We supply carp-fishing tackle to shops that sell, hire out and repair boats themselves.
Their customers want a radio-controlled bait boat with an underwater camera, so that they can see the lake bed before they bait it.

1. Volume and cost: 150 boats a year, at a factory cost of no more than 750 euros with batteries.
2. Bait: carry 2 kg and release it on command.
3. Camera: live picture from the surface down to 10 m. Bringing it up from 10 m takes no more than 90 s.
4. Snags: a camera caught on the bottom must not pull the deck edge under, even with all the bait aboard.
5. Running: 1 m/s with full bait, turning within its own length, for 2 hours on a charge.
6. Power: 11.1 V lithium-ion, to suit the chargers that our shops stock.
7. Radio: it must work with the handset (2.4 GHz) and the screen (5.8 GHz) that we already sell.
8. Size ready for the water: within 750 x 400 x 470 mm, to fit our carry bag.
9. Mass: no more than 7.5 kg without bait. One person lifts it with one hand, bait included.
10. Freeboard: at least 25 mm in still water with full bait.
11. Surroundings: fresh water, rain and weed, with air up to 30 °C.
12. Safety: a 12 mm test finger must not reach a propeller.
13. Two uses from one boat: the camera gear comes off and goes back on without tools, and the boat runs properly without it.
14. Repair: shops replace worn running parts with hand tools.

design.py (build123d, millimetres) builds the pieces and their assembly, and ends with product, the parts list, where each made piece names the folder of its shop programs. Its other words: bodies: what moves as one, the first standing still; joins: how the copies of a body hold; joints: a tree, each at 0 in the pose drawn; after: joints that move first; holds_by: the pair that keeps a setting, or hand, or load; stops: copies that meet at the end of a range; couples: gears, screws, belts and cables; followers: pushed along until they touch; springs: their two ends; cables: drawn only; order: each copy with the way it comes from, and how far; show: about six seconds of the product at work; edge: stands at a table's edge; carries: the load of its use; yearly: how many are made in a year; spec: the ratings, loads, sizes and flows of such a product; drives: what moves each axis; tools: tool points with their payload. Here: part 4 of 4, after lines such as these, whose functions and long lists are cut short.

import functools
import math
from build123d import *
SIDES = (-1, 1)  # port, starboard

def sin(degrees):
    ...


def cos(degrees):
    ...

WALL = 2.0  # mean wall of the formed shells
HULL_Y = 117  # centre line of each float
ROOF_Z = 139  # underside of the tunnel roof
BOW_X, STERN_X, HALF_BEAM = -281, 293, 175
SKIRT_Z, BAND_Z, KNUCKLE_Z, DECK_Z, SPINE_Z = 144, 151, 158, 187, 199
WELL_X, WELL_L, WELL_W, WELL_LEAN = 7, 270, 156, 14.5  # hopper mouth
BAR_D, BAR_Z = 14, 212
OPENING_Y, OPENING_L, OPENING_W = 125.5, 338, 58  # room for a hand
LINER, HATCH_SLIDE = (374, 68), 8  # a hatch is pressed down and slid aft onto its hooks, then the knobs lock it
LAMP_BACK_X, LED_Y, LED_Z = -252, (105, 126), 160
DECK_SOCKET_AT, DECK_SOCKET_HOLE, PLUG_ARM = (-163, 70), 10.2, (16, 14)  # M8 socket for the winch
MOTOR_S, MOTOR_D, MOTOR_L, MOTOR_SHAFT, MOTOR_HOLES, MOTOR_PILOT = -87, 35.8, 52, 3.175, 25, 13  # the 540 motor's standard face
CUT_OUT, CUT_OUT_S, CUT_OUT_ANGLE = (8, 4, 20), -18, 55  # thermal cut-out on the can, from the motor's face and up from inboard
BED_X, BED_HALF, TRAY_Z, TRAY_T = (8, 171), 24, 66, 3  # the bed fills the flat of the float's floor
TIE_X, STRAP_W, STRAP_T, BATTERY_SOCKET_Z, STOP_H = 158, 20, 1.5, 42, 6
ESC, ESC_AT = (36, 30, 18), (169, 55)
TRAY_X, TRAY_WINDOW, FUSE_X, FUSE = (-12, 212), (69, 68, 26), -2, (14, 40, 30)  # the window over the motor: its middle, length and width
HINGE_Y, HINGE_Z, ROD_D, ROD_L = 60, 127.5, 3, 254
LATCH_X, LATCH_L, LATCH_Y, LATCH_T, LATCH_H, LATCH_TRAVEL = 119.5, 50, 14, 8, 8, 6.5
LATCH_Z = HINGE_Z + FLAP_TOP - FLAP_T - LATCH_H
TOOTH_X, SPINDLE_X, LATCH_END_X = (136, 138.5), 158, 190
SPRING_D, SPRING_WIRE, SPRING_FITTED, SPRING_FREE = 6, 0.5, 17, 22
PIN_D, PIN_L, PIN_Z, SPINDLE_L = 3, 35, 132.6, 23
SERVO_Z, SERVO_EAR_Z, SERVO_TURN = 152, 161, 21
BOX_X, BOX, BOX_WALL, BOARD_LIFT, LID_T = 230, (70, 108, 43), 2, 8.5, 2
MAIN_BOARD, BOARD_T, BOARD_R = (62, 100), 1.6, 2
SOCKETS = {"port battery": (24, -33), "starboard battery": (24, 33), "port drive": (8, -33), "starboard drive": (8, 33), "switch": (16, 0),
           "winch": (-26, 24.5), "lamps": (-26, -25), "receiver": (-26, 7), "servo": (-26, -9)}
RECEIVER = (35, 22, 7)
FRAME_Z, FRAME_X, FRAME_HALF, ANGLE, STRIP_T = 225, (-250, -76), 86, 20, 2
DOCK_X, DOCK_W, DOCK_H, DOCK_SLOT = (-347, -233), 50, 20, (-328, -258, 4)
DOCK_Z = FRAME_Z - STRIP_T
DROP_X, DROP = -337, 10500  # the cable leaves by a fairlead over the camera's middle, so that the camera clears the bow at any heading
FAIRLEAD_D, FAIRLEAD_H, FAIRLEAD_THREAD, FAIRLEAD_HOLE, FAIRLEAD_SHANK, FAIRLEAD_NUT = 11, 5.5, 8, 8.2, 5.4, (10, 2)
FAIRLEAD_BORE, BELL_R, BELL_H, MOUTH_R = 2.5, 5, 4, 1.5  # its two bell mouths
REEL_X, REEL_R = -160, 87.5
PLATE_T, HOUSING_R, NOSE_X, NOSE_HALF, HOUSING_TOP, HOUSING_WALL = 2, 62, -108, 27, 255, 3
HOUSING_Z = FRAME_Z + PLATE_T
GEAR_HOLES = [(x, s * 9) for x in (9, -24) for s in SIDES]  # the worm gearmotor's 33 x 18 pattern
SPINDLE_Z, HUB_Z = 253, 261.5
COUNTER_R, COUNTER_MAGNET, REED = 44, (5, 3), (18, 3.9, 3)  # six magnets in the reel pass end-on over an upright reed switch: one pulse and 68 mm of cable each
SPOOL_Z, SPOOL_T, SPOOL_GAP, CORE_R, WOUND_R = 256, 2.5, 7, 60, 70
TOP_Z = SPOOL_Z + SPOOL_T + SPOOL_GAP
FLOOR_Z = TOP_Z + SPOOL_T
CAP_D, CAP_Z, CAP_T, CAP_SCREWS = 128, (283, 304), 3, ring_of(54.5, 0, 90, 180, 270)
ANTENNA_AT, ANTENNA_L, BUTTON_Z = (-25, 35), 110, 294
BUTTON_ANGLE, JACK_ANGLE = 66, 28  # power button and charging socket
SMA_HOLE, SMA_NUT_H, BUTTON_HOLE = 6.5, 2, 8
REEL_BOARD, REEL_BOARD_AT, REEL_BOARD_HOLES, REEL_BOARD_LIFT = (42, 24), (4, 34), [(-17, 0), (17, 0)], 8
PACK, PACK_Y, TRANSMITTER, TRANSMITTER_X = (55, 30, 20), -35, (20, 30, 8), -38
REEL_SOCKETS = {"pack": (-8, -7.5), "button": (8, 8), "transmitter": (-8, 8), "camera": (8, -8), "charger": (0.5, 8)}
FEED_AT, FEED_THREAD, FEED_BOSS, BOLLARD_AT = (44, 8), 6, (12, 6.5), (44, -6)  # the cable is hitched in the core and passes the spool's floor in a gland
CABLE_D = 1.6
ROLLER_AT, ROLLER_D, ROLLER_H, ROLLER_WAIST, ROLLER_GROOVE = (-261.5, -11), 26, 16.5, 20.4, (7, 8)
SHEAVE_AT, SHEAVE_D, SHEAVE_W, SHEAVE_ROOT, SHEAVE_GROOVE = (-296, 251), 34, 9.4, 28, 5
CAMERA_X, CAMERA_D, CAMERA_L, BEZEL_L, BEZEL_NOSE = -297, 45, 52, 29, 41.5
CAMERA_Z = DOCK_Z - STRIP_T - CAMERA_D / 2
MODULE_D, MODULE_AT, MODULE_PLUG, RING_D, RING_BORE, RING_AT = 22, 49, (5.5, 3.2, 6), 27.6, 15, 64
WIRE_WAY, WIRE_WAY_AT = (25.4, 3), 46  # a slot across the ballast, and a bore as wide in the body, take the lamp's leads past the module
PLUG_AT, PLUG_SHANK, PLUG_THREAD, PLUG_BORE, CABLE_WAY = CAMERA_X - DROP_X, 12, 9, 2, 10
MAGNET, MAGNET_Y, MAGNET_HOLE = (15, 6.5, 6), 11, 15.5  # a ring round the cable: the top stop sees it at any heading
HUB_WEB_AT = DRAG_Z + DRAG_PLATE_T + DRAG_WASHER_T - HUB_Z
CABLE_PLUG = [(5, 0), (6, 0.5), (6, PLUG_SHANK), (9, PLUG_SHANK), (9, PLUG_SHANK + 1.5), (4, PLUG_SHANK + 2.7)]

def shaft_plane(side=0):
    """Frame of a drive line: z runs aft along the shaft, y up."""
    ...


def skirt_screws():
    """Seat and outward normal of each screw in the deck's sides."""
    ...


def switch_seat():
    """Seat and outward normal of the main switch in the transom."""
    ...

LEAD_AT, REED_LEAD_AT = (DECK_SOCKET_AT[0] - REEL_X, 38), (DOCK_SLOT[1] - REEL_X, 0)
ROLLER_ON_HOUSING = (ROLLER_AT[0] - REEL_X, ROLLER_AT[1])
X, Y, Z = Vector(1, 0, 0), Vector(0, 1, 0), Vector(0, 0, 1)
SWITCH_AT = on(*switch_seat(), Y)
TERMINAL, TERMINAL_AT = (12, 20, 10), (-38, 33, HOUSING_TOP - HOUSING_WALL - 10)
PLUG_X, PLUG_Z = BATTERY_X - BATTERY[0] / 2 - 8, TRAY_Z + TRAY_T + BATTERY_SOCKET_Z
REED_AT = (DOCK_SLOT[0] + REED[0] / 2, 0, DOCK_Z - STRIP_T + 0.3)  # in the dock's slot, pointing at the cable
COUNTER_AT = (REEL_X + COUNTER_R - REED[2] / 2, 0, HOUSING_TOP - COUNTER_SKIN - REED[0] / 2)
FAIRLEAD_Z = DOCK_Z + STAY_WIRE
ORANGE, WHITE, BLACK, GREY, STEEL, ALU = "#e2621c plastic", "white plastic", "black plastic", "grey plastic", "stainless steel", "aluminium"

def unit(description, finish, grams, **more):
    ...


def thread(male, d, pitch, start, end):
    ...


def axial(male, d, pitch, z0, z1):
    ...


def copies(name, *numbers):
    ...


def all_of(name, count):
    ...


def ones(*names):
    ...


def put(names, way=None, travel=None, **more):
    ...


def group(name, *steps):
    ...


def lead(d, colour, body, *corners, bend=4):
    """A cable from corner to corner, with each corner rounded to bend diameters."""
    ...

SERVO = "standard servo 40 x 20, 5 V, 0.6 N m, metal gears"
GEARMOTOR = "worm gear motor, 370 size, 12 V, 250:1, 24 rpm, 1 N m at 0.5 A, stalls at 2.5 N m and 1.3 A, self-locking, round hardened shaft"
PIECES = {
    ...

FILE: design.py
    "Receiver": unit("radio receiver 2.4 GHz, six channels, 5 V, fail-safe, 3.3 V telemetry input, inner aerial", BLACK, 8),
    "Servo": unit(SERVO, BLACK, 50),
    "Servo output": unit(SERVO, "brass", 2),
    "Gearmotor": unit(GEARMOTOR, "zinc steel", 160, threads=[thread(False, 3, 0.5, (x, y, 0), (x, y, -6)) for x, y in GEAR_HOLES]),
    "Gearmotor shaft": unit(GEARMOTOR, STEEL, 6),
    "Terminal block": unit("terminal block, five ways, 3 A", WHITE, 4),
    "Reed switch": unit("overmoulded reed switch 18 x 3.9 x 3 with its lead, closes at 1.5 mT, 0.5 A", BLACK, 1),
    "Wound cable": unit("camera cable 1.6 mm, three cores, aramid, 30 kg, 11.5 m", "black rubber", 46, material="TPU"),
    "Reel battery": unit("lithium-polymer battery 11.1 V 850 mAh with protection board and thermistor", "blue plastic", 70),
    "Video transmitter": unit("video transmitter 5.8 GHz, 12 V, 1.5 W", BLACK, 10),
    "Power button": unit("sealed latching push switch, 12 V 2 A", BLACK, 4, threads=axial(True, 8, 0.75, 0, -7)),
    "Charging socket": unit("sealed DC socket 5.5 x 2.1 with rubber cap, 12.6 V 1 A", "black rubber", 4, threads=axial(True, 8, 0.75, 0, -8)),
    "Antenna socket": unit("sealed SMA bulkhead socket with pigtail", "brass", 4, threads=axial(True, 6.35, 0.706, 0, 10)),
    "Antenna nut": unit("SMA nut 1/4-36", "brass", 0.5, threads=axial(False, 6.35, 0.706, 0, SMA_NUT_H)),
    "Antenna": unit("whip antenna 5.8 GHz, SMA", "black rubber", 10, threads=axial(False, 6.35, 0.706, 0, 8)),
    "Camera module": unit("video camera module 22 mm, M12 lens, 12 V, 0.8 W", BLACK, 12),
    "Module plug": unit("keyed plug, three poles, 1.25 pitch", WHITE, 0.1),
}

# Supply
# 11.1 V boat rail: two packs, 10.4 Ah each, through a plug, a 15 A fuse and an ideal diode each, so that neither can charge the other,
#   and the 30 A main switch (2.5 mm2), which cuts every drive; 7 A cruising, 25 A peak. A 47k/10k divider gives its voltage to the controller,
#   which flashes the headlights under 10.2 V, and to the receiver's telemetry input.
#   Propeller motors: a speed controller each, 1.5 mm2 leads, XT30 plugs on the main board; signal by a three-core lead from the receiver.
#     A cut-out on each can lies in one lead: it opens when the propeller is fouled or the can reaches 80 C, and closes again by itself.
#   Winch gearmotor: H-bridge on the main board, limited to 0.64 A (1.25 N m), by the five-core lead and the deck socket; its worm holds the load, so it has no brake.
#   Reed switch 1 (top stop): closes in the last 25 mm under the dock, at any heading (17 mT seated, 3 mT on the legs); the controller then creeps for 1.5 s,
#     and zeroes its count. If a jolt slips the drag and the switch opens, it hoists again.
#   Reed switch 2 (counter): 6 mT under each magnet; the controller ends pay-out at 10.5 m, and stops the motor when the reel stands for 1 s (camera landed or snagged).
#   Headlights: two in series on each side, 20 mA, from the main board.
# 5 V rail: step-down module on the main board, 2 A, for the controller, the receiver and the latch servo.
#   The main board's small plugs all differ: receiver JST PH, five poles; winch, headlights and servo JST XH, five, four and three poles.
# 11.1 V reel rail: its own 850 mAh pack, through the power button and the reel board's fuse and filter, 0.25 A.
#   It is charged at 12.6 V, 0.3 A through the socket in the cap and a blocking diode; the cap stays sealed.
#   The reel board's two-pole plugs all differ: pack JST XH, charging socket JST PH, button JST ZH.
#   Video transmitter: three-core lead, and a coaxial pigtail to the antenna. Camera module and lamp ring: the camera cable, whose two spare turns stay on the reel.
# The packs' leads hang from the middle of each float and reach both seats.
VIDEO_CORES = ("red", "black", "yellow")
BOARD_Z = ROOF_Z + WALL + BOARD_LIFT + BOARD_T
REEL_BOARD_Z = FLOOR_Z + REEL_BOARD_LIFT + BOARD_T
THROAT_Z, PLUG_TOP = FAIRLEAD_Z + FAIRLEAD_H - BELL_H, CAMERA_Z + MAGNET_Y + MAGNET[2] - PLUG_SHANK + CABLE_PLUG[-1][1]
GLAND_TOP, HITCH_Z, LAMP_WAY = TOP_Z + FEED_BOSS[1] + 11, 260.5, (MODULE_D + WIRE_WAY[0]) / 4
LOW, HIGH, RECEIVER_Z = 174.5, 179, ROOF_Z + WALL + BOX[2] + LID_T + RECEIVER[2] / 2  # heights at which leads pass the box's notches


def into(socket, z, along=0.0, across=0.0):
    """The last two corners of a lead that comes down on a socket of the main board from height z."""
    x, y = SOCKETS[socket]
    return (BOX_X + x + across, y + along, z), (BOX_X + x + across, y + along, BOARD_Z)


def float_leads(s, name):
    y, fuse_top = s * HULL_Y, TRAY_Z + TRAY_T + FUSE[2]
    esc_x, esc_y, esc_z = ESC_AT[0], s * ESC_AT[1], ROOF_Z + WALL + 7
    supply_x, drive_x = (BOX_X + SOCKETS[f"{name} {kind}"][0] for kind in ("battery", "drive"))
    guarded, tabs = MOTOR_D / 2 + CUT_OUT[1] / 2, -MOTOR_L - 5

    def at_motor(inboard, up, along):
        return shaft_plane(s).from_local_coords((-s * inboard, up, MOTOR_S + along))

    def at_cut_out(along):
        return at_motor(guarded * cos(CUT_OUT_ANGLE), guarded * sin(CUT_OUT_ANGLE), along)

    def from_controller(k):
        return (esc_x - 8 + k * 3, esc_y + s * ESC[1] / 2, esc_z), (esc_x - 8 + k * 3, s * 85, esc_z)

    near_tab = at_motor(13.3, 2, tabs + 2)
    pins = [s * (v + k * 1.25) for v in LED_Y for k in SIDES]
    pin_x, lamps = LAMP_BACK_X + 7.5, SOCKETS["lamps"]
    return [
        lead(2.6, "red", "boat", (PLUG_X + 5, y + s * 2.5, PLUG_Z), (100, y + s * 2.5, PLUG_Z), (FUSE_X, y + s * 12, PLUG_Z), (FUSE_X, y + s * 12, fuse_top)),
        lead(2.6, "red", "boat", (FUSE_X, y - s * 14, fuse_top), (FUSE_X, y - s * 14, 160), (30, s * 90, 160), (200, s * 90, 160),
             (supply_x, s * 84, HIGH), *into(f"{name} battery", HIGH, -s * 2.5)),
        lead(2.6, "black", "boat", (PLUG_X + 5, y - s * 2.5, PLUG_Z), (20, y - s * 2.5, PLUG_Z), (20, s * 90, 155), (200, s * 90, 155),
             (supply_x, s * 84, LOW), *into(f"{name} battery", LOW, s * 2.5)),
        *[lead(2.6, colour, "boat", (esc_x + ESC[0] / 2, esc_y + s * 11, esc_z + up), (210, esc_y + s * 11, esc_z + up), (drive_x, s * 80, z), *into(f"{name} drive", z, s * pole))
          for colour, up, z, pole in (("red", 3, HIGH, -2.5), ("black", -2, LOW, 2.5))],
        lead(2, "blue", "boat", *from_controller(-1), (117, s * 85, 61), (near_tab.X - 3, s * 85, 61), (near_tab.X - 3, near_tab.Y, 61), near_tab),
        lead(2, "yellow", "boat", *from_controller(1), (123, s * 85, 55), at_cut_out(14), at_cut_out(CUT_OUT_S)),
        lead(2, "yellow", "boat", at_cut_out(CUT_OUT_S - CUT_OUT[2]), at_cut_out(tabs - 11), at_motor(-13.3, 0, tabs - 11), at_motor(-13.3, 0, tabs)),
        lead(1.5, "orange", "boat", (esc_x + 12, esc_y, ROOF_Z + WALL + ESC[2]), (esc_x + 12, esc_y, RECEIVER_Z), (BOX_X - 8, s * 36, RECEIVER_Z),
             (BOX_X - 8, s * RECEIVER[1] / 2, RECEIVER_Z)),
        *[lead(1.2, colour, "boat", (pin_x, pin, LED_Z), (-222, pin, LED_Z), (-190, s * 84, z), (182, s * 84, z),
               (188, lamps[1] + 4 * s + k, z + 13), *into("lamps", z + 13, 2.5 * s + k))
          for colour, pin, z, k in (("red", pins[0], 163, -1.25), ("black", pins[3], 166, 1.25))],
        lead(1.2, "white", "boat", (pin_x, pins[1], LED_Z), (-232, pins[1], LED_Z), (-232, pins[2], LED_Z), (pin_x, pins[2], LED_Z)),
    ]


def loom(d, colours, body, apart, *corners):
    """Cores side by side, each the step apart from the last."""
    return [lead(d, colour, body, *[Vector(*corner) + Vector(*apart) * (k - (len(colours) - 1) / 2) for corner in corners]) for k, colour in enumerate(colours)]


def reel_loom(d, colours, socket, z, *corners):
    """Cores in the reel, from a socket of its board up to height z and on through the corners."""
    x, y = (a + b for a, b in zip(REEL_BOARD_AT, REEL_SOCKETS[socket]))
    return loom(d, colours, "reel", (d, 0, d / 2), *[(REEL_X + u, v, w) for u, v, w in ((x, y, REEL_BOARD_Z), (x, y, z), *corners)])


def camera_cable():
    """From the winding round the roller, over the sheave and through the fairlead down to the camera."""
    level, waist, root = SPOOL_Z + SPOOL_T + SPOOL_GAP / 2, (ROLLER_WAIST + CABLE_D) / 2, (SHEAVE_ROOT + CABLE_D) / 2
    span = Vector(*ROLLER_ON_HOUSING)
    turn = math.degrees(math.atan2(span.Y, span.X) + math.acos((WOUND_R + waist) / span.length))
    out, way = Vector(cos(turn), sin(turn)), (sin(turn), -cos(turn), 0)
    bell = BELL_R + FAIRLEAD_BORE / 2
    centres = Vector(SHEAVE_AT[0], 0, SHEAVE_AT[1]), Vector(DROP_X + bell, 0, THROAT_Z)
    between = centres[0] - centres[1]
    fall = math.degrees(math.atan2(between.Z, between.X) + math.asin((root - bell) / between.length))
    through = [(Vector(REEL_X, 0, level) + out * WOUND_R, way), (Vector(*ROLLER_AT, level) - out * waist, way), (Vector(ROLLER_AT[0], 0, level), (-1, 0, 0)),
               *[(centre + Vector(-sin(a), 0, cos(a)) * radius, (-cos(a), 0, -sin(a))) for centre, radius, angles in zip(centres, (root, bell), ((-6, fall), (fall, 90))) for a in angles]]
    return {"d": CABLE_D, "finish": "black rubber",
            "through": [*[["boat", list(point), list(way)] for point, way in through], ["camera", [DROP_X, 0, PLUG_TOP], [0, 0, -1]]]}


def winch_leads():
    x, y, z = REEL_X + TERMINAL_AT[0], TERMINAL_AT[1], TERMINAL_AT[2] + TERMINAL[2] / 2
    fore, aft = x - TERMINAL[0] / 2, x + TERMINAL[0] / 2
    motor_end, winch, (socket_x, socket_y), arm_z = REEL_X - 62, SOCKETS["winch"], DECK_SOCKET_AT, SPINE_Z + PLUG_ARM[1]
    counter_x, reed_z = REEL_X + COUNTER_R, DOCK_Z - STRIP_T / 2
    return [
        lead(4, "black", "boat", (aft, LEAD_AT[1], z), (socket_x, LEAD_AT[1], z), (socket_x, LEAD_AT[1], arm_z), (socket_x, socket_y - PLUG_ARM[0], arm_z), bend=3),
        lead(4, "black", "boat", (*DECK_SOCKET_AT, SPINE_Z - 13), (*DECK_SOCKET_AT, 169.5), (-135, 92, 170), (158, 92, 171), (172, winch[1], HIGH), *into("winch", HIGH)),
        *[lead(1.2, colour, "boat", (fore, y - v, z), (motor_end - 8, y - v, z), (motor_end - 8, tab, 239.5), (motor_end, tab, 239.5))
          for colour, v, tab in (("red", 4, 11), ("black", 1, -4))],
        lead(1.6, "grey", "boat", (fore, y + 2, z), (-226, y + 2, z), (-230, 23, z - 8), (DOCK_SLOT[1] + 4, 23, z - 9),
             (DOCK_SLOT[1], 0, z - 10), (DOCK_SLOT[1], 0, reed_z - 9), (-275, 0, reed_z - 9), (-287, 0, reed_z), (REED_AT[0] + REED[0] / 2, 0, reed_z)),
        lead(1.6, "grey", "boat", (counter_x, 0, COUNTER_AT[2] - REED[0] / 2), (counter_x, 0, HOUSING_Z + 2), (counter_x, y - 6, HOUSING_Z + 2), (REEL_X, y - 6, z), (aft, y - 6, z)),
    ]


CABLES = [
    camera_cable(), *float_leads(-1, "port"), *float_leads(1, "starboard"), *winch_leads(),
    *[lead(3.4, "red", "boat", *[(SWITCH_AT * Pos(k * 8.4, 0, -WALL - depth)).position for depth in (25, 50)], (208 - k * 4, 92, 166),
           (BOX_X + 16 + k * 2, 66, LOW + 2), *into("switch", LOW + 2, 0, k * 3.6)) for k in SIDES],
    *loom(1, ("black", "red", "white", "yellow", "green"), "boat", (0, 1.1, 0), (BOX_X - RECEIVER[0] / 2, 0, RECEIVER_Z), (184, 0, RECEIVER_Z),
          (184, SOCKETS["receiver"][1], LOW), *into("receiver", LOW)),
    *loom(1, ("brown", "red", "orange"), "boat", (1, 1, 0), (SPINDLE_X, -9, 184), (SPINDLE_X, -24, 184), (182, -24, LOW), (190, SOCKETS["servo"][1], LOW), *into("servo", LOW)),
    *reel_loom(1.2, ("red", "black"), "pack", 290, (-26, 22, 290), (-40, PACK_Y, 288), (1 - PACK[0] / 2, PACK_Y, 288)),
    *reel_loom(1, ("white", "white"), "button", 287, (4, 30, 287), (8, 24, BUTTON_Z), *[(r * cos(BUTTON_ANGLE), r * sin(BUTTON_ANGLE), BUTTON_Z) for r in (36, CAP_D / 2 - 15)]),
    *reel_loom(1, ("red", "black"), "charger", 291, (20, 30, 298), *[(r * cos(JACK_ANGLE), r * sin(JACK_ANGLE), BUTTON_Z) for r in (34, CAP_D / 2 - 13)]),
    *reel_loom(0.8, VIDEO_CORES, "transmitter", 285, (-34, 24, 285), (TRANSMITTER_X + 4, 2, 287), (TRANSMITTER_X + 4, 2, FLOOR_Z + TRANSMITTER[2])),
    *reel_loom(0.6, VIDEO_CORES, "camera", 288, (*FEED_AT, 288), (*FEED_AT, GLAND_TOP)),
    lead(CABLE_D, "black", "reel", *[(REEL_X + x, y, z) for x, y, z in (
        (*FEED_AT, GLAND_TOP), (*FEED_AT, HITCH_Z), *[(BOLLARD_AT[0] + u, BOLLARD_AT[1] + v, HITCH_Z) for u, v in ((-5, 7), (-5, -5), (5, -5), (5, 6))], (CORE_R, 0, HITCH_Z))], bend=3),
    lead(1.2, "grey", "reel", *[(REEL_X + x, y, z) for x, y, z in ((*ANTENNA_AT, CAP_Z[1] - CAP_T - 7), (*ANTENNA_AT, 287), (-44, 24, 274), (-44, 9, 272))]),
    *loom(0.6, VIDEO_CORES, "camera", (0, 0.6, 0), (DROP_X, 0, PLUG_TOP), (DROP_X, 0, CAMERA_Z), (CAMERA_X - MODULE_AT + MODULE_PLUG[2] / 2, 0, CAMERA_Z)),
    # The lamp's two leads are spliced to the supply cores under the cable plug
    *[lead(0.6, colour, "camera", *[(CAMERA_X - z, s * y, CAMERA_Z) for y, z in ((0.6, PLUG_AT + 2.4), (3.9, PLUG_AT + 4), (3.9, MODULE_AT - 1.4), (LAMP_WAY, MODULE_AT - 1.4),
                                                                                 (LAMP_WAY, RING_AT - 3.2), ((RING_D + RING_BORE) / 4, RING_AT - 1), ((RING_D + RING_BORE) / 4, RING_AT + 1))])
      for s, colour in zip(SIDES, ("red", "black"))],
]


def drive_steps(n, name):
    """One drive line goes into its float."""
    aft, up = shaft_plane().z_dir, shaft_plane().y_dir
    pair = (2 * n - 1, 2 * n)

    def slid_aft(piece, travel):
        return put(piece, path=[list(-aft * travel), [0, 0, 160]])

    return [
        group(f"{name} bed", put(f"Drive bed-{n}"),
              group(f"{name} tube", put(f"Stern tube-{n}"), put(f"Bush-{n}", aft, 10), put(f"Bush-{n + 2}", -aft, 16), put(f"Grease nipple-{n}", Z, 10)), put(f"@{name} tube", aft, 40),
              put(f"Shaft seal-{n}", -aft, 10), put(f"Seal cap-{n}", -aft, 12)),
        slid_aft(f"@{name} bed", 22), put(f"Relief sleeve-{n}", aft, 20), put(f"Motor cooler-{n}", Z, 160), put(f"Propeller shaft-{n}", aft, 130),
        slid_aft(f"Astern washer-{n}", 12), slid_aft(f"Coupling-{n}", 12), put(f"Coupling screw-{n + 2}", up, 130),
        group(f"{name} motor", put([f"Motor-{n}", f"Motor rotor-{n}"]), put(f"Motor cut-out-{n}", up, 10),
              put(f"Motor mount-{n}", aft, 20), put(copies("Motor screw", *pair), aft, 20)),
        slid_aft(f"@{name} motor", 22), put(copies("Mount screw", *pair), up, 150), put(f"Coupling screw-{n}", up, 130), put(copies("Motor putty", *pair), in_place="poured"),
        *[put(piece, aft, 80) for piece in (f"Thrust washer-{n}", f"Thrust washer-{n + 2}", f"Lock nut-{n}", f"{name.title()} propeller-1")],
    ]


def outward(names, ways, travel):
    return [put(name, way, travel) for name, way in zip(names, ways)]


ACROSS = [-Y, Y]
ORDER = [  # screws in metal threads, and the propellers, go in with threadlocker; the cap's screws with sealant
    put("Hull-1"), *drive_steps(1, "port"), *drive_steps(2, "starboard"), put(all_of("Guard nut", 4), -Z, 60), put(all_of("Guard pad", 2), Z, 110),
    put(all_of("Guard", 2), path=[[0, 0, -1], [100, 0, 0]]), put(all_of("Guard screw", 4), -Z, 60),
    group("latch unit", put("Latch housing-1"), group("spindle", put("Latch spindle-1"), put("Latch pin-1", Y, 30)), put("@spindle", -Z, 30),
          put(all_of("Latch", 2), -Z, 20), put(all_of("Latch spring", 2), -Z, 20), put("Latch cover-1", -Z, 20), put(all_of("Cover screw", 4), -Z, 20)),
    put("@latch unit", -Z, 160), put("Spindle seal-1", Z, 20), put("Servo mount-1", Z, 30), put(all_of("Roof washer", 4), Z, 30), put(all_of("Roof screw", 4), Z, 30),
    put(ones("Servo", "Servo output"), Z, 30), put(all_of("Servo screw", 4), Z, 40),
    put(all_of("Hinge rod", 2), path=[[-10, 0, 0], [0, 0, -140]]), put(all_of("Flap", 2), -X, 420),
    put("Fore bearer-1", path=[[-10, 0, 0], [0, 0, -145]]), put(all_of("Bearer washer", 2), Z, 20), put(all_of("Bearer screw", 2), Z, 30),
    put(all_of("Battery tray", 2), Z, 100), put(all_of("Tray screw", 4) + all_of("Battery stop", 2), Z, 100), put(all_of("Stop screw", 4), Z, 100),
    put(all_of("Fuse holder", 2) + all_of("Speed controller", 2), Z, 110), put(all_of("Fore seat", 2), Z, 160), put(all_of("Fore strap", 2), in_place="threaded"),
    put("Electronics box-1", Z, 30), put("Main board-1", Z, 40), put(all_of("Board screw", 4), Z, 40), put(ones("Well gasket", "Hull gasket"), Z, 60),
    group("deck", put("Deck-1"), put(ones("Port lamp cup", "Starboard lamp cup"), path=[[12, 0, 0], [0, 0, -40]]), put(all_of("Headlight", 4), path=[[12, 0, 0], [0, 0, -40]]),
          *[step for n in range(1, 5) for step in (group(f"pad {n}", put(f"Knob pad-{n}"), put(f"Knob insert-{n}", Z, 12)), put(f"@pad {n}", -Z, 50))],
          put(all_of("Bar block", 2), -Z, 80), put("Carry bar-1", -X, 460), put(all_of("Bar screw", 2), -Z, 80), put("Bar plug-1", -X, 20),
          put("Deck socket-1", -Z, 70), put("Socket nut-1", Z, 10), put("Main switch-1", path=[list(switch_seat()[1] * -20), [0, 0, -40]]),
          put("Switch boot-1", switch_seat()[1], 25), put(all_of("Screw block", 4) + all_of("Well block", 4), -Z, 40),
          *[step for name in ("Sealing washer", "Skirt screw") for step in outward(all_of(name, 4), [out for _, out in skirt_screws()], 20)],
          put(all_of("Hatch gasket", 2), Z, 20)),
    # The deck now stands on its edge beside the hull, and its leads (switch, lamps, winch socket; 300 mm of slack each) are plugged into the open box
    put("Box lid-1", Z, 20), put(all_of("Lid screw", 2), Z, 20), put("Receiver-1", Z, 20), put("@deck", Z, 70), put(all_of("Well screw", 4), -Z, 160),

    *[put(f"Battery-{n}", path=[[0, 0, STOP_H + 1], [-100, 0, 0], [0, s * (OPENING_Y - HULL_Y), 0], [0, 0, 140]]) for n, s in zip((1, 2), SIDES)], put(all_of("Battery strap", 2), in_place="tied"),
    put(all_of("Battery plug", 2), path=[[-36, 0, 0], [0, 0, 100]]),
    *[step for n, name in ((1, "Port hatch"), (2, "Starboard hatch"))
      for step in (group(name.lower(), put(f"{name}-1"), put(f"Hatch liner-{n}", -Z, 30), put(copies("Hatch stiffener", 2 * n - 1, 2 * n), -Z, 30)),
                   put(f"@{name.lower()}", path=[[-HATCH_SLIDE, 0, 0], [0, 0, 40]]))],
    put(all_of("Hatch knob", 4), Z, 20),
    group("winch", put("Winch housing-1"), put(all_of("Housing insert", 4), -Z, 10), put("Housing insert-5", Z, 10), put(["Terminal block-1", "Reed switch-2"], -Z, 30),
          put(ones("Gearmotor", "Gearmotor shaft"), -Z, 45), put(all_of("Gearmotor screw", 4), Z, 15),
          group("cartridge", put("Bearing housing-1"), put(["Bearing outer ring-1", "Bearing inner ring-1"], Z, 35), put(["Bearing outer ring-2", "Bearing inner ring-2"], Z, 35),
                group("freewheel", put("Reel spindle-1"), put("Roller clutch-1", -Z, 15)), put("@freewheel", -Z, 55)),
          put("@cartridge", Z, 20), put(all_of("Bearing housing screw", 3), Z, 50), *[put(piece, Z, 20) for piece in ones("Bearing spacer", "Drag plate", "Drag washer")],
          put("Base plate-1", -Z, 15), put(all_of("Grommet", 2), -Z, 10), put(all_of("Plate screw", 2), -Z, 15),
          put("Sheave fork-1", -X, 20), put(all_of("Fork screw", 2), -X, 60),
          group("sheave", put("Sheave-1"), put("Sheave sleeve-1", Y, 15)), put("@sheave", Z, 45), put("Keeper sleeve-1", -X, 10),
          put(all_of("Fork bolt", 2), -Y, 25), put(all_of("Fork nut", 2), Y, 10),
          put("Roller-1", Z, 25), put("Roller pin-1", Z, 25), put("Roller screw-1", Z, 30),
          group("frame", put("Port rail-1"), put(all_of("Cross angle", 2), -Z, 25), put("Starboard rail-1", Z, 25),
                put(all_of("Fore rail screw", 2) + all_of("Aft rail screw", 2), Z, 30),
                put(all_of("Rail nut", 4), -Z, 25), put(all_of("Upright", 2), Z, 25), *outward(copies("Upright screw", 1, 2), ACROSS, 20),
                *outward(copies("Upright nut", 1, 2), ACROSS[::-1], 15)),
          put("@frame", -Z, 60), put(all_of("Lug screw", 4), -Z, 15), put(all_of("Foot post", 2), -Z, 15), put(all_of("Rubber foot", 2), -Z, 10),
          put(all_of("Clamp screw", 2), Z, 40), put("Bar clamp-1", -Z, 35), put(all_of("Clamp nut", 2), -Z, 30),
          put("Dock-1", -Z, 40), put(all_of("Dock screw", 2), -Z, 30), put("Reed switch-1", -Z, 25), put("Stay-1", in_place="opened"),
          put("Fairlead-1", Z, 10), put("Fairlead nut-1", -Z, 30),
          group("spool", put("Upper flange-1"), put(all_of("Cap insert", 4), Z, 10), put("Gland insert-1", Z, 40), put("Feed gland-1", Z, 40), put("Reel hub-1", -Z, 40),
                put(all_of("Hub screw", 3), -Z, 20), group("core", put("Lower flange-1"), put(all_of("Counter magnet", 6), Z, 15)), put("@core", -Z, 15),
                put(all_of("Spool screw", 4), -Z, 20), put("Wound cable-1", in_place="wound")),
          put("@spool", Z, 45), *[put(piece, Z, 20) for piece in ("Drag washer-2", "Drag plate-2", "Drag spring-1", "Drag nut-1")],  # the nut is set until 5.5 N on a spring scale draws cable through the fairlead
          put(ones("Reel battery", "Video transmitter", "Reel board"), Z, 40),
          put(all_of("Reel board screw", 2), Z, 40), put(ones("Cap gasket", "Hub gasket"), Z, 20),
          group("cap", put("Cap-1"), put("Antenna socket-1", -Z, 30), put("Antenna nut-1", Z, 15), put("Antenna-1", Z, 15),
                *outward(ones("Power button", "Charging socket"), [(cos(angle), sin(angle), 0) for angle in (BUTTON_ANGLE, JACK_ANGLE)], 20)),
          put("@cap", Z, 25), put(all_of("Cap screw", 4), Z, 15),
          put("Hoop-1", Z, 170), *outward(copies("Upright screw", 3, 4), ACROSS, 20), *outward(copies("Upright nut", 3, 4), ACROSS[::-1], 15)),
    put("@winch", Z, 50), *[put(piece, path=[[0, 0, -22], [100, 0, 0], [0, 36, 0], [0, 0, 90]]) for piece in ("Bar clamp-2", *all_of("Spring washer", 2), *all_of("Wing nut", 2))],
    put("Winch plug-1", path=[[0, 0, 6.5], [0, 50, 0]]),
    group("camera", put("Camera body-1"), group("ballast", put("Ballast-1"), put("Ballast seal-1", -X, 10), put("Tail seal-1", X, 10)), put("@ballast", X, 65), put("Tail cap-1", X, 10),
          put("Keel-1", -Z, 10), put(all_of("Keel screw", 2), -Z, 20), put("Magnet-1", Z, 10), put("Cable plug-1", Z, 20),
          # The cable comes through the fairlead; its cores are drawn out of the open front, and get their plug and the lamp's leads there
          group("module", put("Camera module-1"), put("Module plug-1", X, 10)), put("@module", -X, 30),
          put("Lamp ring-1", -X, 15), put("Window seal-1", -X, 10), put("Window-1", -X, 10), put("Bezel-1", -X, 30)),
    put("@camera", -Z, 60),
]


def joined(how, base, names):
    return [[name, base, how] for name in names]


def paired(how, first, second, count):
    return [[f"{first}-{n}", f"{second}-{n}", how] for n in range(1, count + 1)]


def pay_out(degrees):
    """The reel turns, and the cable takes the two idlers along."""
    return {name: round(degrees * (CORE_R + WOUND_R) / d) for name, d in (("reel", CORE_R + WOUND_R), ("roller", ROLLER_WAIST + CABLE_D), ("sheave", SHEAVE_ROOT + CABLE_D))}


CORD_PER_DEGREE = math.radians((CORE_R + WOUND_R) / 2)
NAMED_SIDES = list(zip((1, 2), SIDES, ("port", "starboard")))
product = {
    "name": "Twin-hull bait boat with camera winch",
    "yearly": 150,
    "pieces": PIECES,
    "bodies": {
        "boat": ["Hull-1"],
        **{f"{name} shaft": [*[f"{piece}-{n}" for piece in ("Propeller shaft", "Motor rotor", "Coupling", "Lock nut")],
                             *copies("Coupling screw", n, n + 2), *copies("Thrust washer", n, n + 2),
                             f"Astern washer-{n}", f"{name.title()} propeller-1"] for n, _, name in NAMED_SIDES},
        "latch spindle": ones("Latch spindle", "Latch pin", "Servo output"),
        **{f"{name} latch": [f"Latch-{n}"] for n, _, name in NAMED_SIDES},
        **{f"{name} flap": [f"Flap-{n}"] for n, _, name in NAMED_SIDES},
        "reel spindle": [*ones("Gearmotor shaft", "Roller clutch", "Reel spindle", "Bearing spacer", "Drag spring", "Drag nut"),
                         *all_of("Bearing inner ring", 2), *all_of("Drag plate", 2), *all_of("Drag washer", 2)],
        "reel": [*ones("Reel hub", "Lower flange", "Upper flange", "Wound cable", "Reel battery", "Video transmitter", "Reel board",
                       "Cap gasket", "Hub gasket", "Cap", "Antenna socket", "Antenna nut", "Antenna", "Power button", "Charging socket", "Gland insert", "Feed gland"),
                 *all_of("Hub screw", 3), *all_of("Spool screw", 4), *all_of("Counter magnet", 6),
                 *all_of("Cap insert", 4), *all_of("Cap screw", 4), *all_of("Reel board screw", 2)],
        "roller": ["Roller-1"],
        "sheave": ["Sheave-1"],
        "camera": [*ones("Camera body", "Bezel", "Window", "Window seal", "Camera module", "Module plug", "Lamp ring", "Ballast", "Ballast seal", "Tail seal", "Tail cap", "Magnet", "Cable plug", "Keel"),
                   *all_of("Keel screw", 2)],
    },
    "joins": [
        *joined("glue", "Hull-1", [*all_of("Drive bed", 2), *all_of("Guard pad", 2), *all_of("Screw block", 4), *all_of("Fore seat", 2), "Electronics box-1"]),  # methacrylate
        *joined("glue", "Deck-1", [*all_of("Knob pad", 4), *all_of("Bar block", 2), *all_of("Well block", 4), *ones("Port lamp cup", "Starboard lamp cup")]),
        *joined("glue", "Hull-1", all_of("Stern tube", 2) + all_of("Guard nut", 4)), *paired("glue", "Stern tube", "Drive bed", 2),  # epoxy
        *[[f"Guard nut-{n}", f"Guard pad-{(n + 1) // 2}", "glue"] for n in range(1, 5)], *joined("glue", "Lower flange-1", all_of("Counter magnet", 6)),
        *paired("glue", "Motor cut-out", "Motor", 2), ["Reed switch-1", "Dock-1", "glue"], ["Reed switch-2", "Winch housing-1", "glue"],
        *joined("glue", "Port lamp cup-1", copies("Headlight", 1, 2)), *joined("glue", "Starboard lamp cup-1", copies("Headlight", 3, 4)),
        *joined("glue", "Camera body-1", ones("Lamp ring", "Tail cap")), ["Camera module-1", "Ballast-1", "glue"],  # neutral silicone, which peels off
        *joined("glue", "Hull-1", all_of("Motor cooler", 2)), *[[f"Motor putty-{n}", f"Motor cooler-{(n + 1) // 2}", "glue"] for n in range(1, 5)],  # the coolers with heat-conducting silicone
        ["Servo mount-1", "Hull-1", "glue"], ["Carry bar-1", "Deck-1", "glue"], ["Cable plug-1", "Ballast-1", "glue"],  # elastic sealant
        ["Hatch liner-1", "Port hatch-1", "glue"], ["Hatch liner-2", "Starboard hatch-1", "glue"], *[[f"Hatch stiffener-{n}", f"Hatch liner-{(n + 1) // 2}", "glue"] for n in range(1, 5)],
        *[[f"Bush-{n + k}", f"Stern tube-{n}", "glue"] for n in (1, 2) for k in (0, 2)],  # medium retaining compound, so that they can be drawn
        *paired("glue", "Seal cap", "Stern tube", 2),  # medium threadlocker, against the astern washer's rub
        *joined("glue", "Bearing housing-1", all_of("Bearing outer ring", 2)), *joined("glue", "Reel spindle-1", all_of("Bearing inner ring", 2)),
        *joined("glue", "Hull-1", ones("Hull gasket", "Well gasket")), *joined("glue", "Deck-1", all_of("Hatch gasket", 2)),  # self-adhesive
        *joined("glue", "Upper flange-1", ones("Cap gasket", "Hub gasket")), *paired("glue", "Rubber foot", "Foot post", 2),
        *joined("glue", "Hull-1", all_of("Speed controller", 2)), *paired("glue", "Fuse holder", "Battery tray", 2),  # foam tape
        ["Receiver-1", "Box lid-1", "glue"], ["Terminal block-1", "Winch housing-1", "glue"], ["Video transmitter-1", "Upper flange-1", "glue"],
        ["Reel battery-1", "Upper flange-1", "glue"],  # it lifts off self-adhesive hook-and-loop pads
        *paired("press", "Knob insert", "Knob pad", 4), *joined("press", "Winch housing-1", all_of("Housing insert", 5)),  # knurled inserts, melted in
        *joined("press", "Upper flange-1", [*all_of("Cap insert", 4), "Gland insert-1"]),
        *paired("press", "Battery plug", "Battery", 2), ["Module plug-1", "Camera module-1", "press"],  # sprung contacts hold them
        ["Bar plug-1", "Carry bar-1", "press"], ["Latch pin-1", "Latch spindle-1", "press"], ["Roller clutch-1", "Reel spindle-1", "press"], *paired("press", "Shaft seal", "Stern tube", 2),
        *paired("tie", "Battery strap", "Battery", 2), *paired("tie", "Battery strap", "Battery tray", 2), *paired("tie", "Fore strap", "Fore seat", 2),
        *paired("press", "Relief sleeve", "Stern tube", 2), ["Stay-1", "Keeper sleeve-1", "linked"],
    ],
    "joints": [
        *[{"name": f"{name} propeller", "type": "hinge", "on": "boat", "moves": f"{name} shaft", "at": list(shaft_plane(s).origin), "axis": list(shaft_plane(s).z_dir * -s)}
          for _, s, name in NAMED_SIDES],
        {"name": "latch servo", "type": "hinge", "on": "boat", "moves": "latch spindle", "at": [SPINDLE_X, 0, PIN_Z], "axis": [0, 0, 1], "range": [-SERVO_TURN, SERVO_TURN]},
        *[{"name": f"{name} latch", "type": "slide", "on": "boat", "moves": f"{name} latch", "at": [LATCH_X, s * LATCH_Y, LATCH_Z + LATCH_H / 2],
           "axis": [1, 0, 0], "range": [0, LATCH_TRAVEL]} for _, s, name in NAMED_SIDES],
        *[{"name": f"{name} flap", "type": "hinge", "on": "boat", "moves": f"{name} flap", "at": [WELL_X, s * HINGE_Y, HINGE_Z], "axis": [s, 0, 0], "range": [0, 90],
           "after": {"latch servo": -s * SERVO_TURN}, "holds_by": [f"Latch-{n}", f"Flap-{n}"]} for n, s, name in NAMED_SIDES],
        {"name": "reel", "type": "hinge", "on": "boat", "moves": "reel spindle", "at": [REEL_X, 0, TOP_Z], "axis": [0, 0, -1], "range": [0, DROP / CORD_PER_DEGREE]},
        {"name": "drag", "type": "hinge", "on": "reel spindle", "moves": "reel", "at": [REEL_X, 0, HUB_Z + HUB_WEB_AT], "axis": [0, 0, -1], "holds_by": ["Drag washer-2", "Reel hub-1"]},
        {"name": "roller", "type": "hinge", "on": "boat", "moves": "roller", "at": [*ROLLER_AT, HOUSING_TOP + ROLLER_GROOVE[0]], "axis": [0, 0, 1]},
        {"name": "sheave", "type": "hinge", "on": "boat", "moves": "sheave", "at": [SHEAVE_AT[0], 0, SHEAVE_AT[1]], "axis": [0, -1, 0]},
        {"name": "camera drop", "type": "cord", "on": "boat", "moves": "camera", "at": [DROP_X, 0, THROAT_Z], "axis": [0, 0, -1], "range": [0, DROP]},
    ],
    "stops": [
        *[{"joint": f"{name} latch", "at": end, "between": [f"Latch-{n}", "Latch housing-1"]} for n, _, name in NAMED_SIDES for end in (0, LATCH_TRAVEL)],
        *[{"joint": f"{name} flap", "at": 90, "between": [f"Flap-{n}", "Fore bearer-1"]} for n, _, name in NAMED_SIDES],
    ],
    "couples": [{"follows": "camera drop", "drive": "reel", "ratio": CORD_PER_DEGREE, "drum": "Lower flange-1"}],
    "followers": [{"joint": f"{name} latch", "between": [f"Latch-{n}", "Latch pin-1"], "toward": -1} for n, _, name in NAMED_SIDES],
    "springs": [{"copy": f"Latch spring-{n}", "from": ["boat", [LATCH_X + LATCH_L + SPRING_FITTED, s * LATCH_Y, LATCH_Z + LATCH_H / 2]],
                 "to": [f"{name} latch", [LATCH_X + LATCH_L, s * LATCH_Y, LATCH_Z + LATCH_H / 2]]}
                for n, s, name in NAMED_SIDES],
    "drives": [
        *[{"joint": f"{name} propeller", "by": [f"Motor-{n}", f"Motor rotor-{n}"], "rated": 0.04, "peak": 0.15, "speed": 36000} for n, _, name in NAMED_SIDES],
        {"joint": "latch servo", "by": ones("Servo", "Servo output"), "rated": 0.3, "peak": 0.6, "speed": 300},
        {"joint": "reel", "by": ones("Gearmotor", "Gearmotor shaft"), "rated": 1.0, "peak": 1.25, "speed": 144},
    ],
    "tools": [{"on": "Hull-1", "at": [WELL_X, 0, ROOF_Z], "payload_kg": 2}],
    "edge": [-1, 0, -BOW_X],
    "carries": [{"on": all_of("Flap", 2), "newtons": 20}],
    "cables": CABLES,
    "order": ORDER,
    "show": [
        {"light": True, "seconds": 0.3},
        {"move": {"port propeller": 1440, "starboard propeller": 1440}, "seconds": 1.2, "steady": True},
        {"move": pay_out(160), "seconds": 1.3},
        {"move": pay_out(0), "seconds": 1.2},
        {"move": {"latch servo": SERVO_TURN}, "seconds": 0.3},
        {"move": {"port flap": 90}, "seconds": 0.5},
        {"move": {"latch servo": -SERVO_TURN}, "seconds": 0.4},
        {"move": {"starboard flap": 90}, "seconds": 0.5},
        {"move": {"latch servo": 0, "port propeller": 2520, "starboard propeller": 360}, "seconds": 1, "steady": True},
    ],
    "spec": {"grams": 5800, "volts": 11.1, "size": [675, 350, 416], "run_hours": 2,
             "loads": [{"joint": "reel", "newton_metres": 2.5}, {"on": "Carry bar-1", "newtons": 160, "way": [0, 0, 1], "at": [WELL_X, 0, BAR_Z]}]},
}
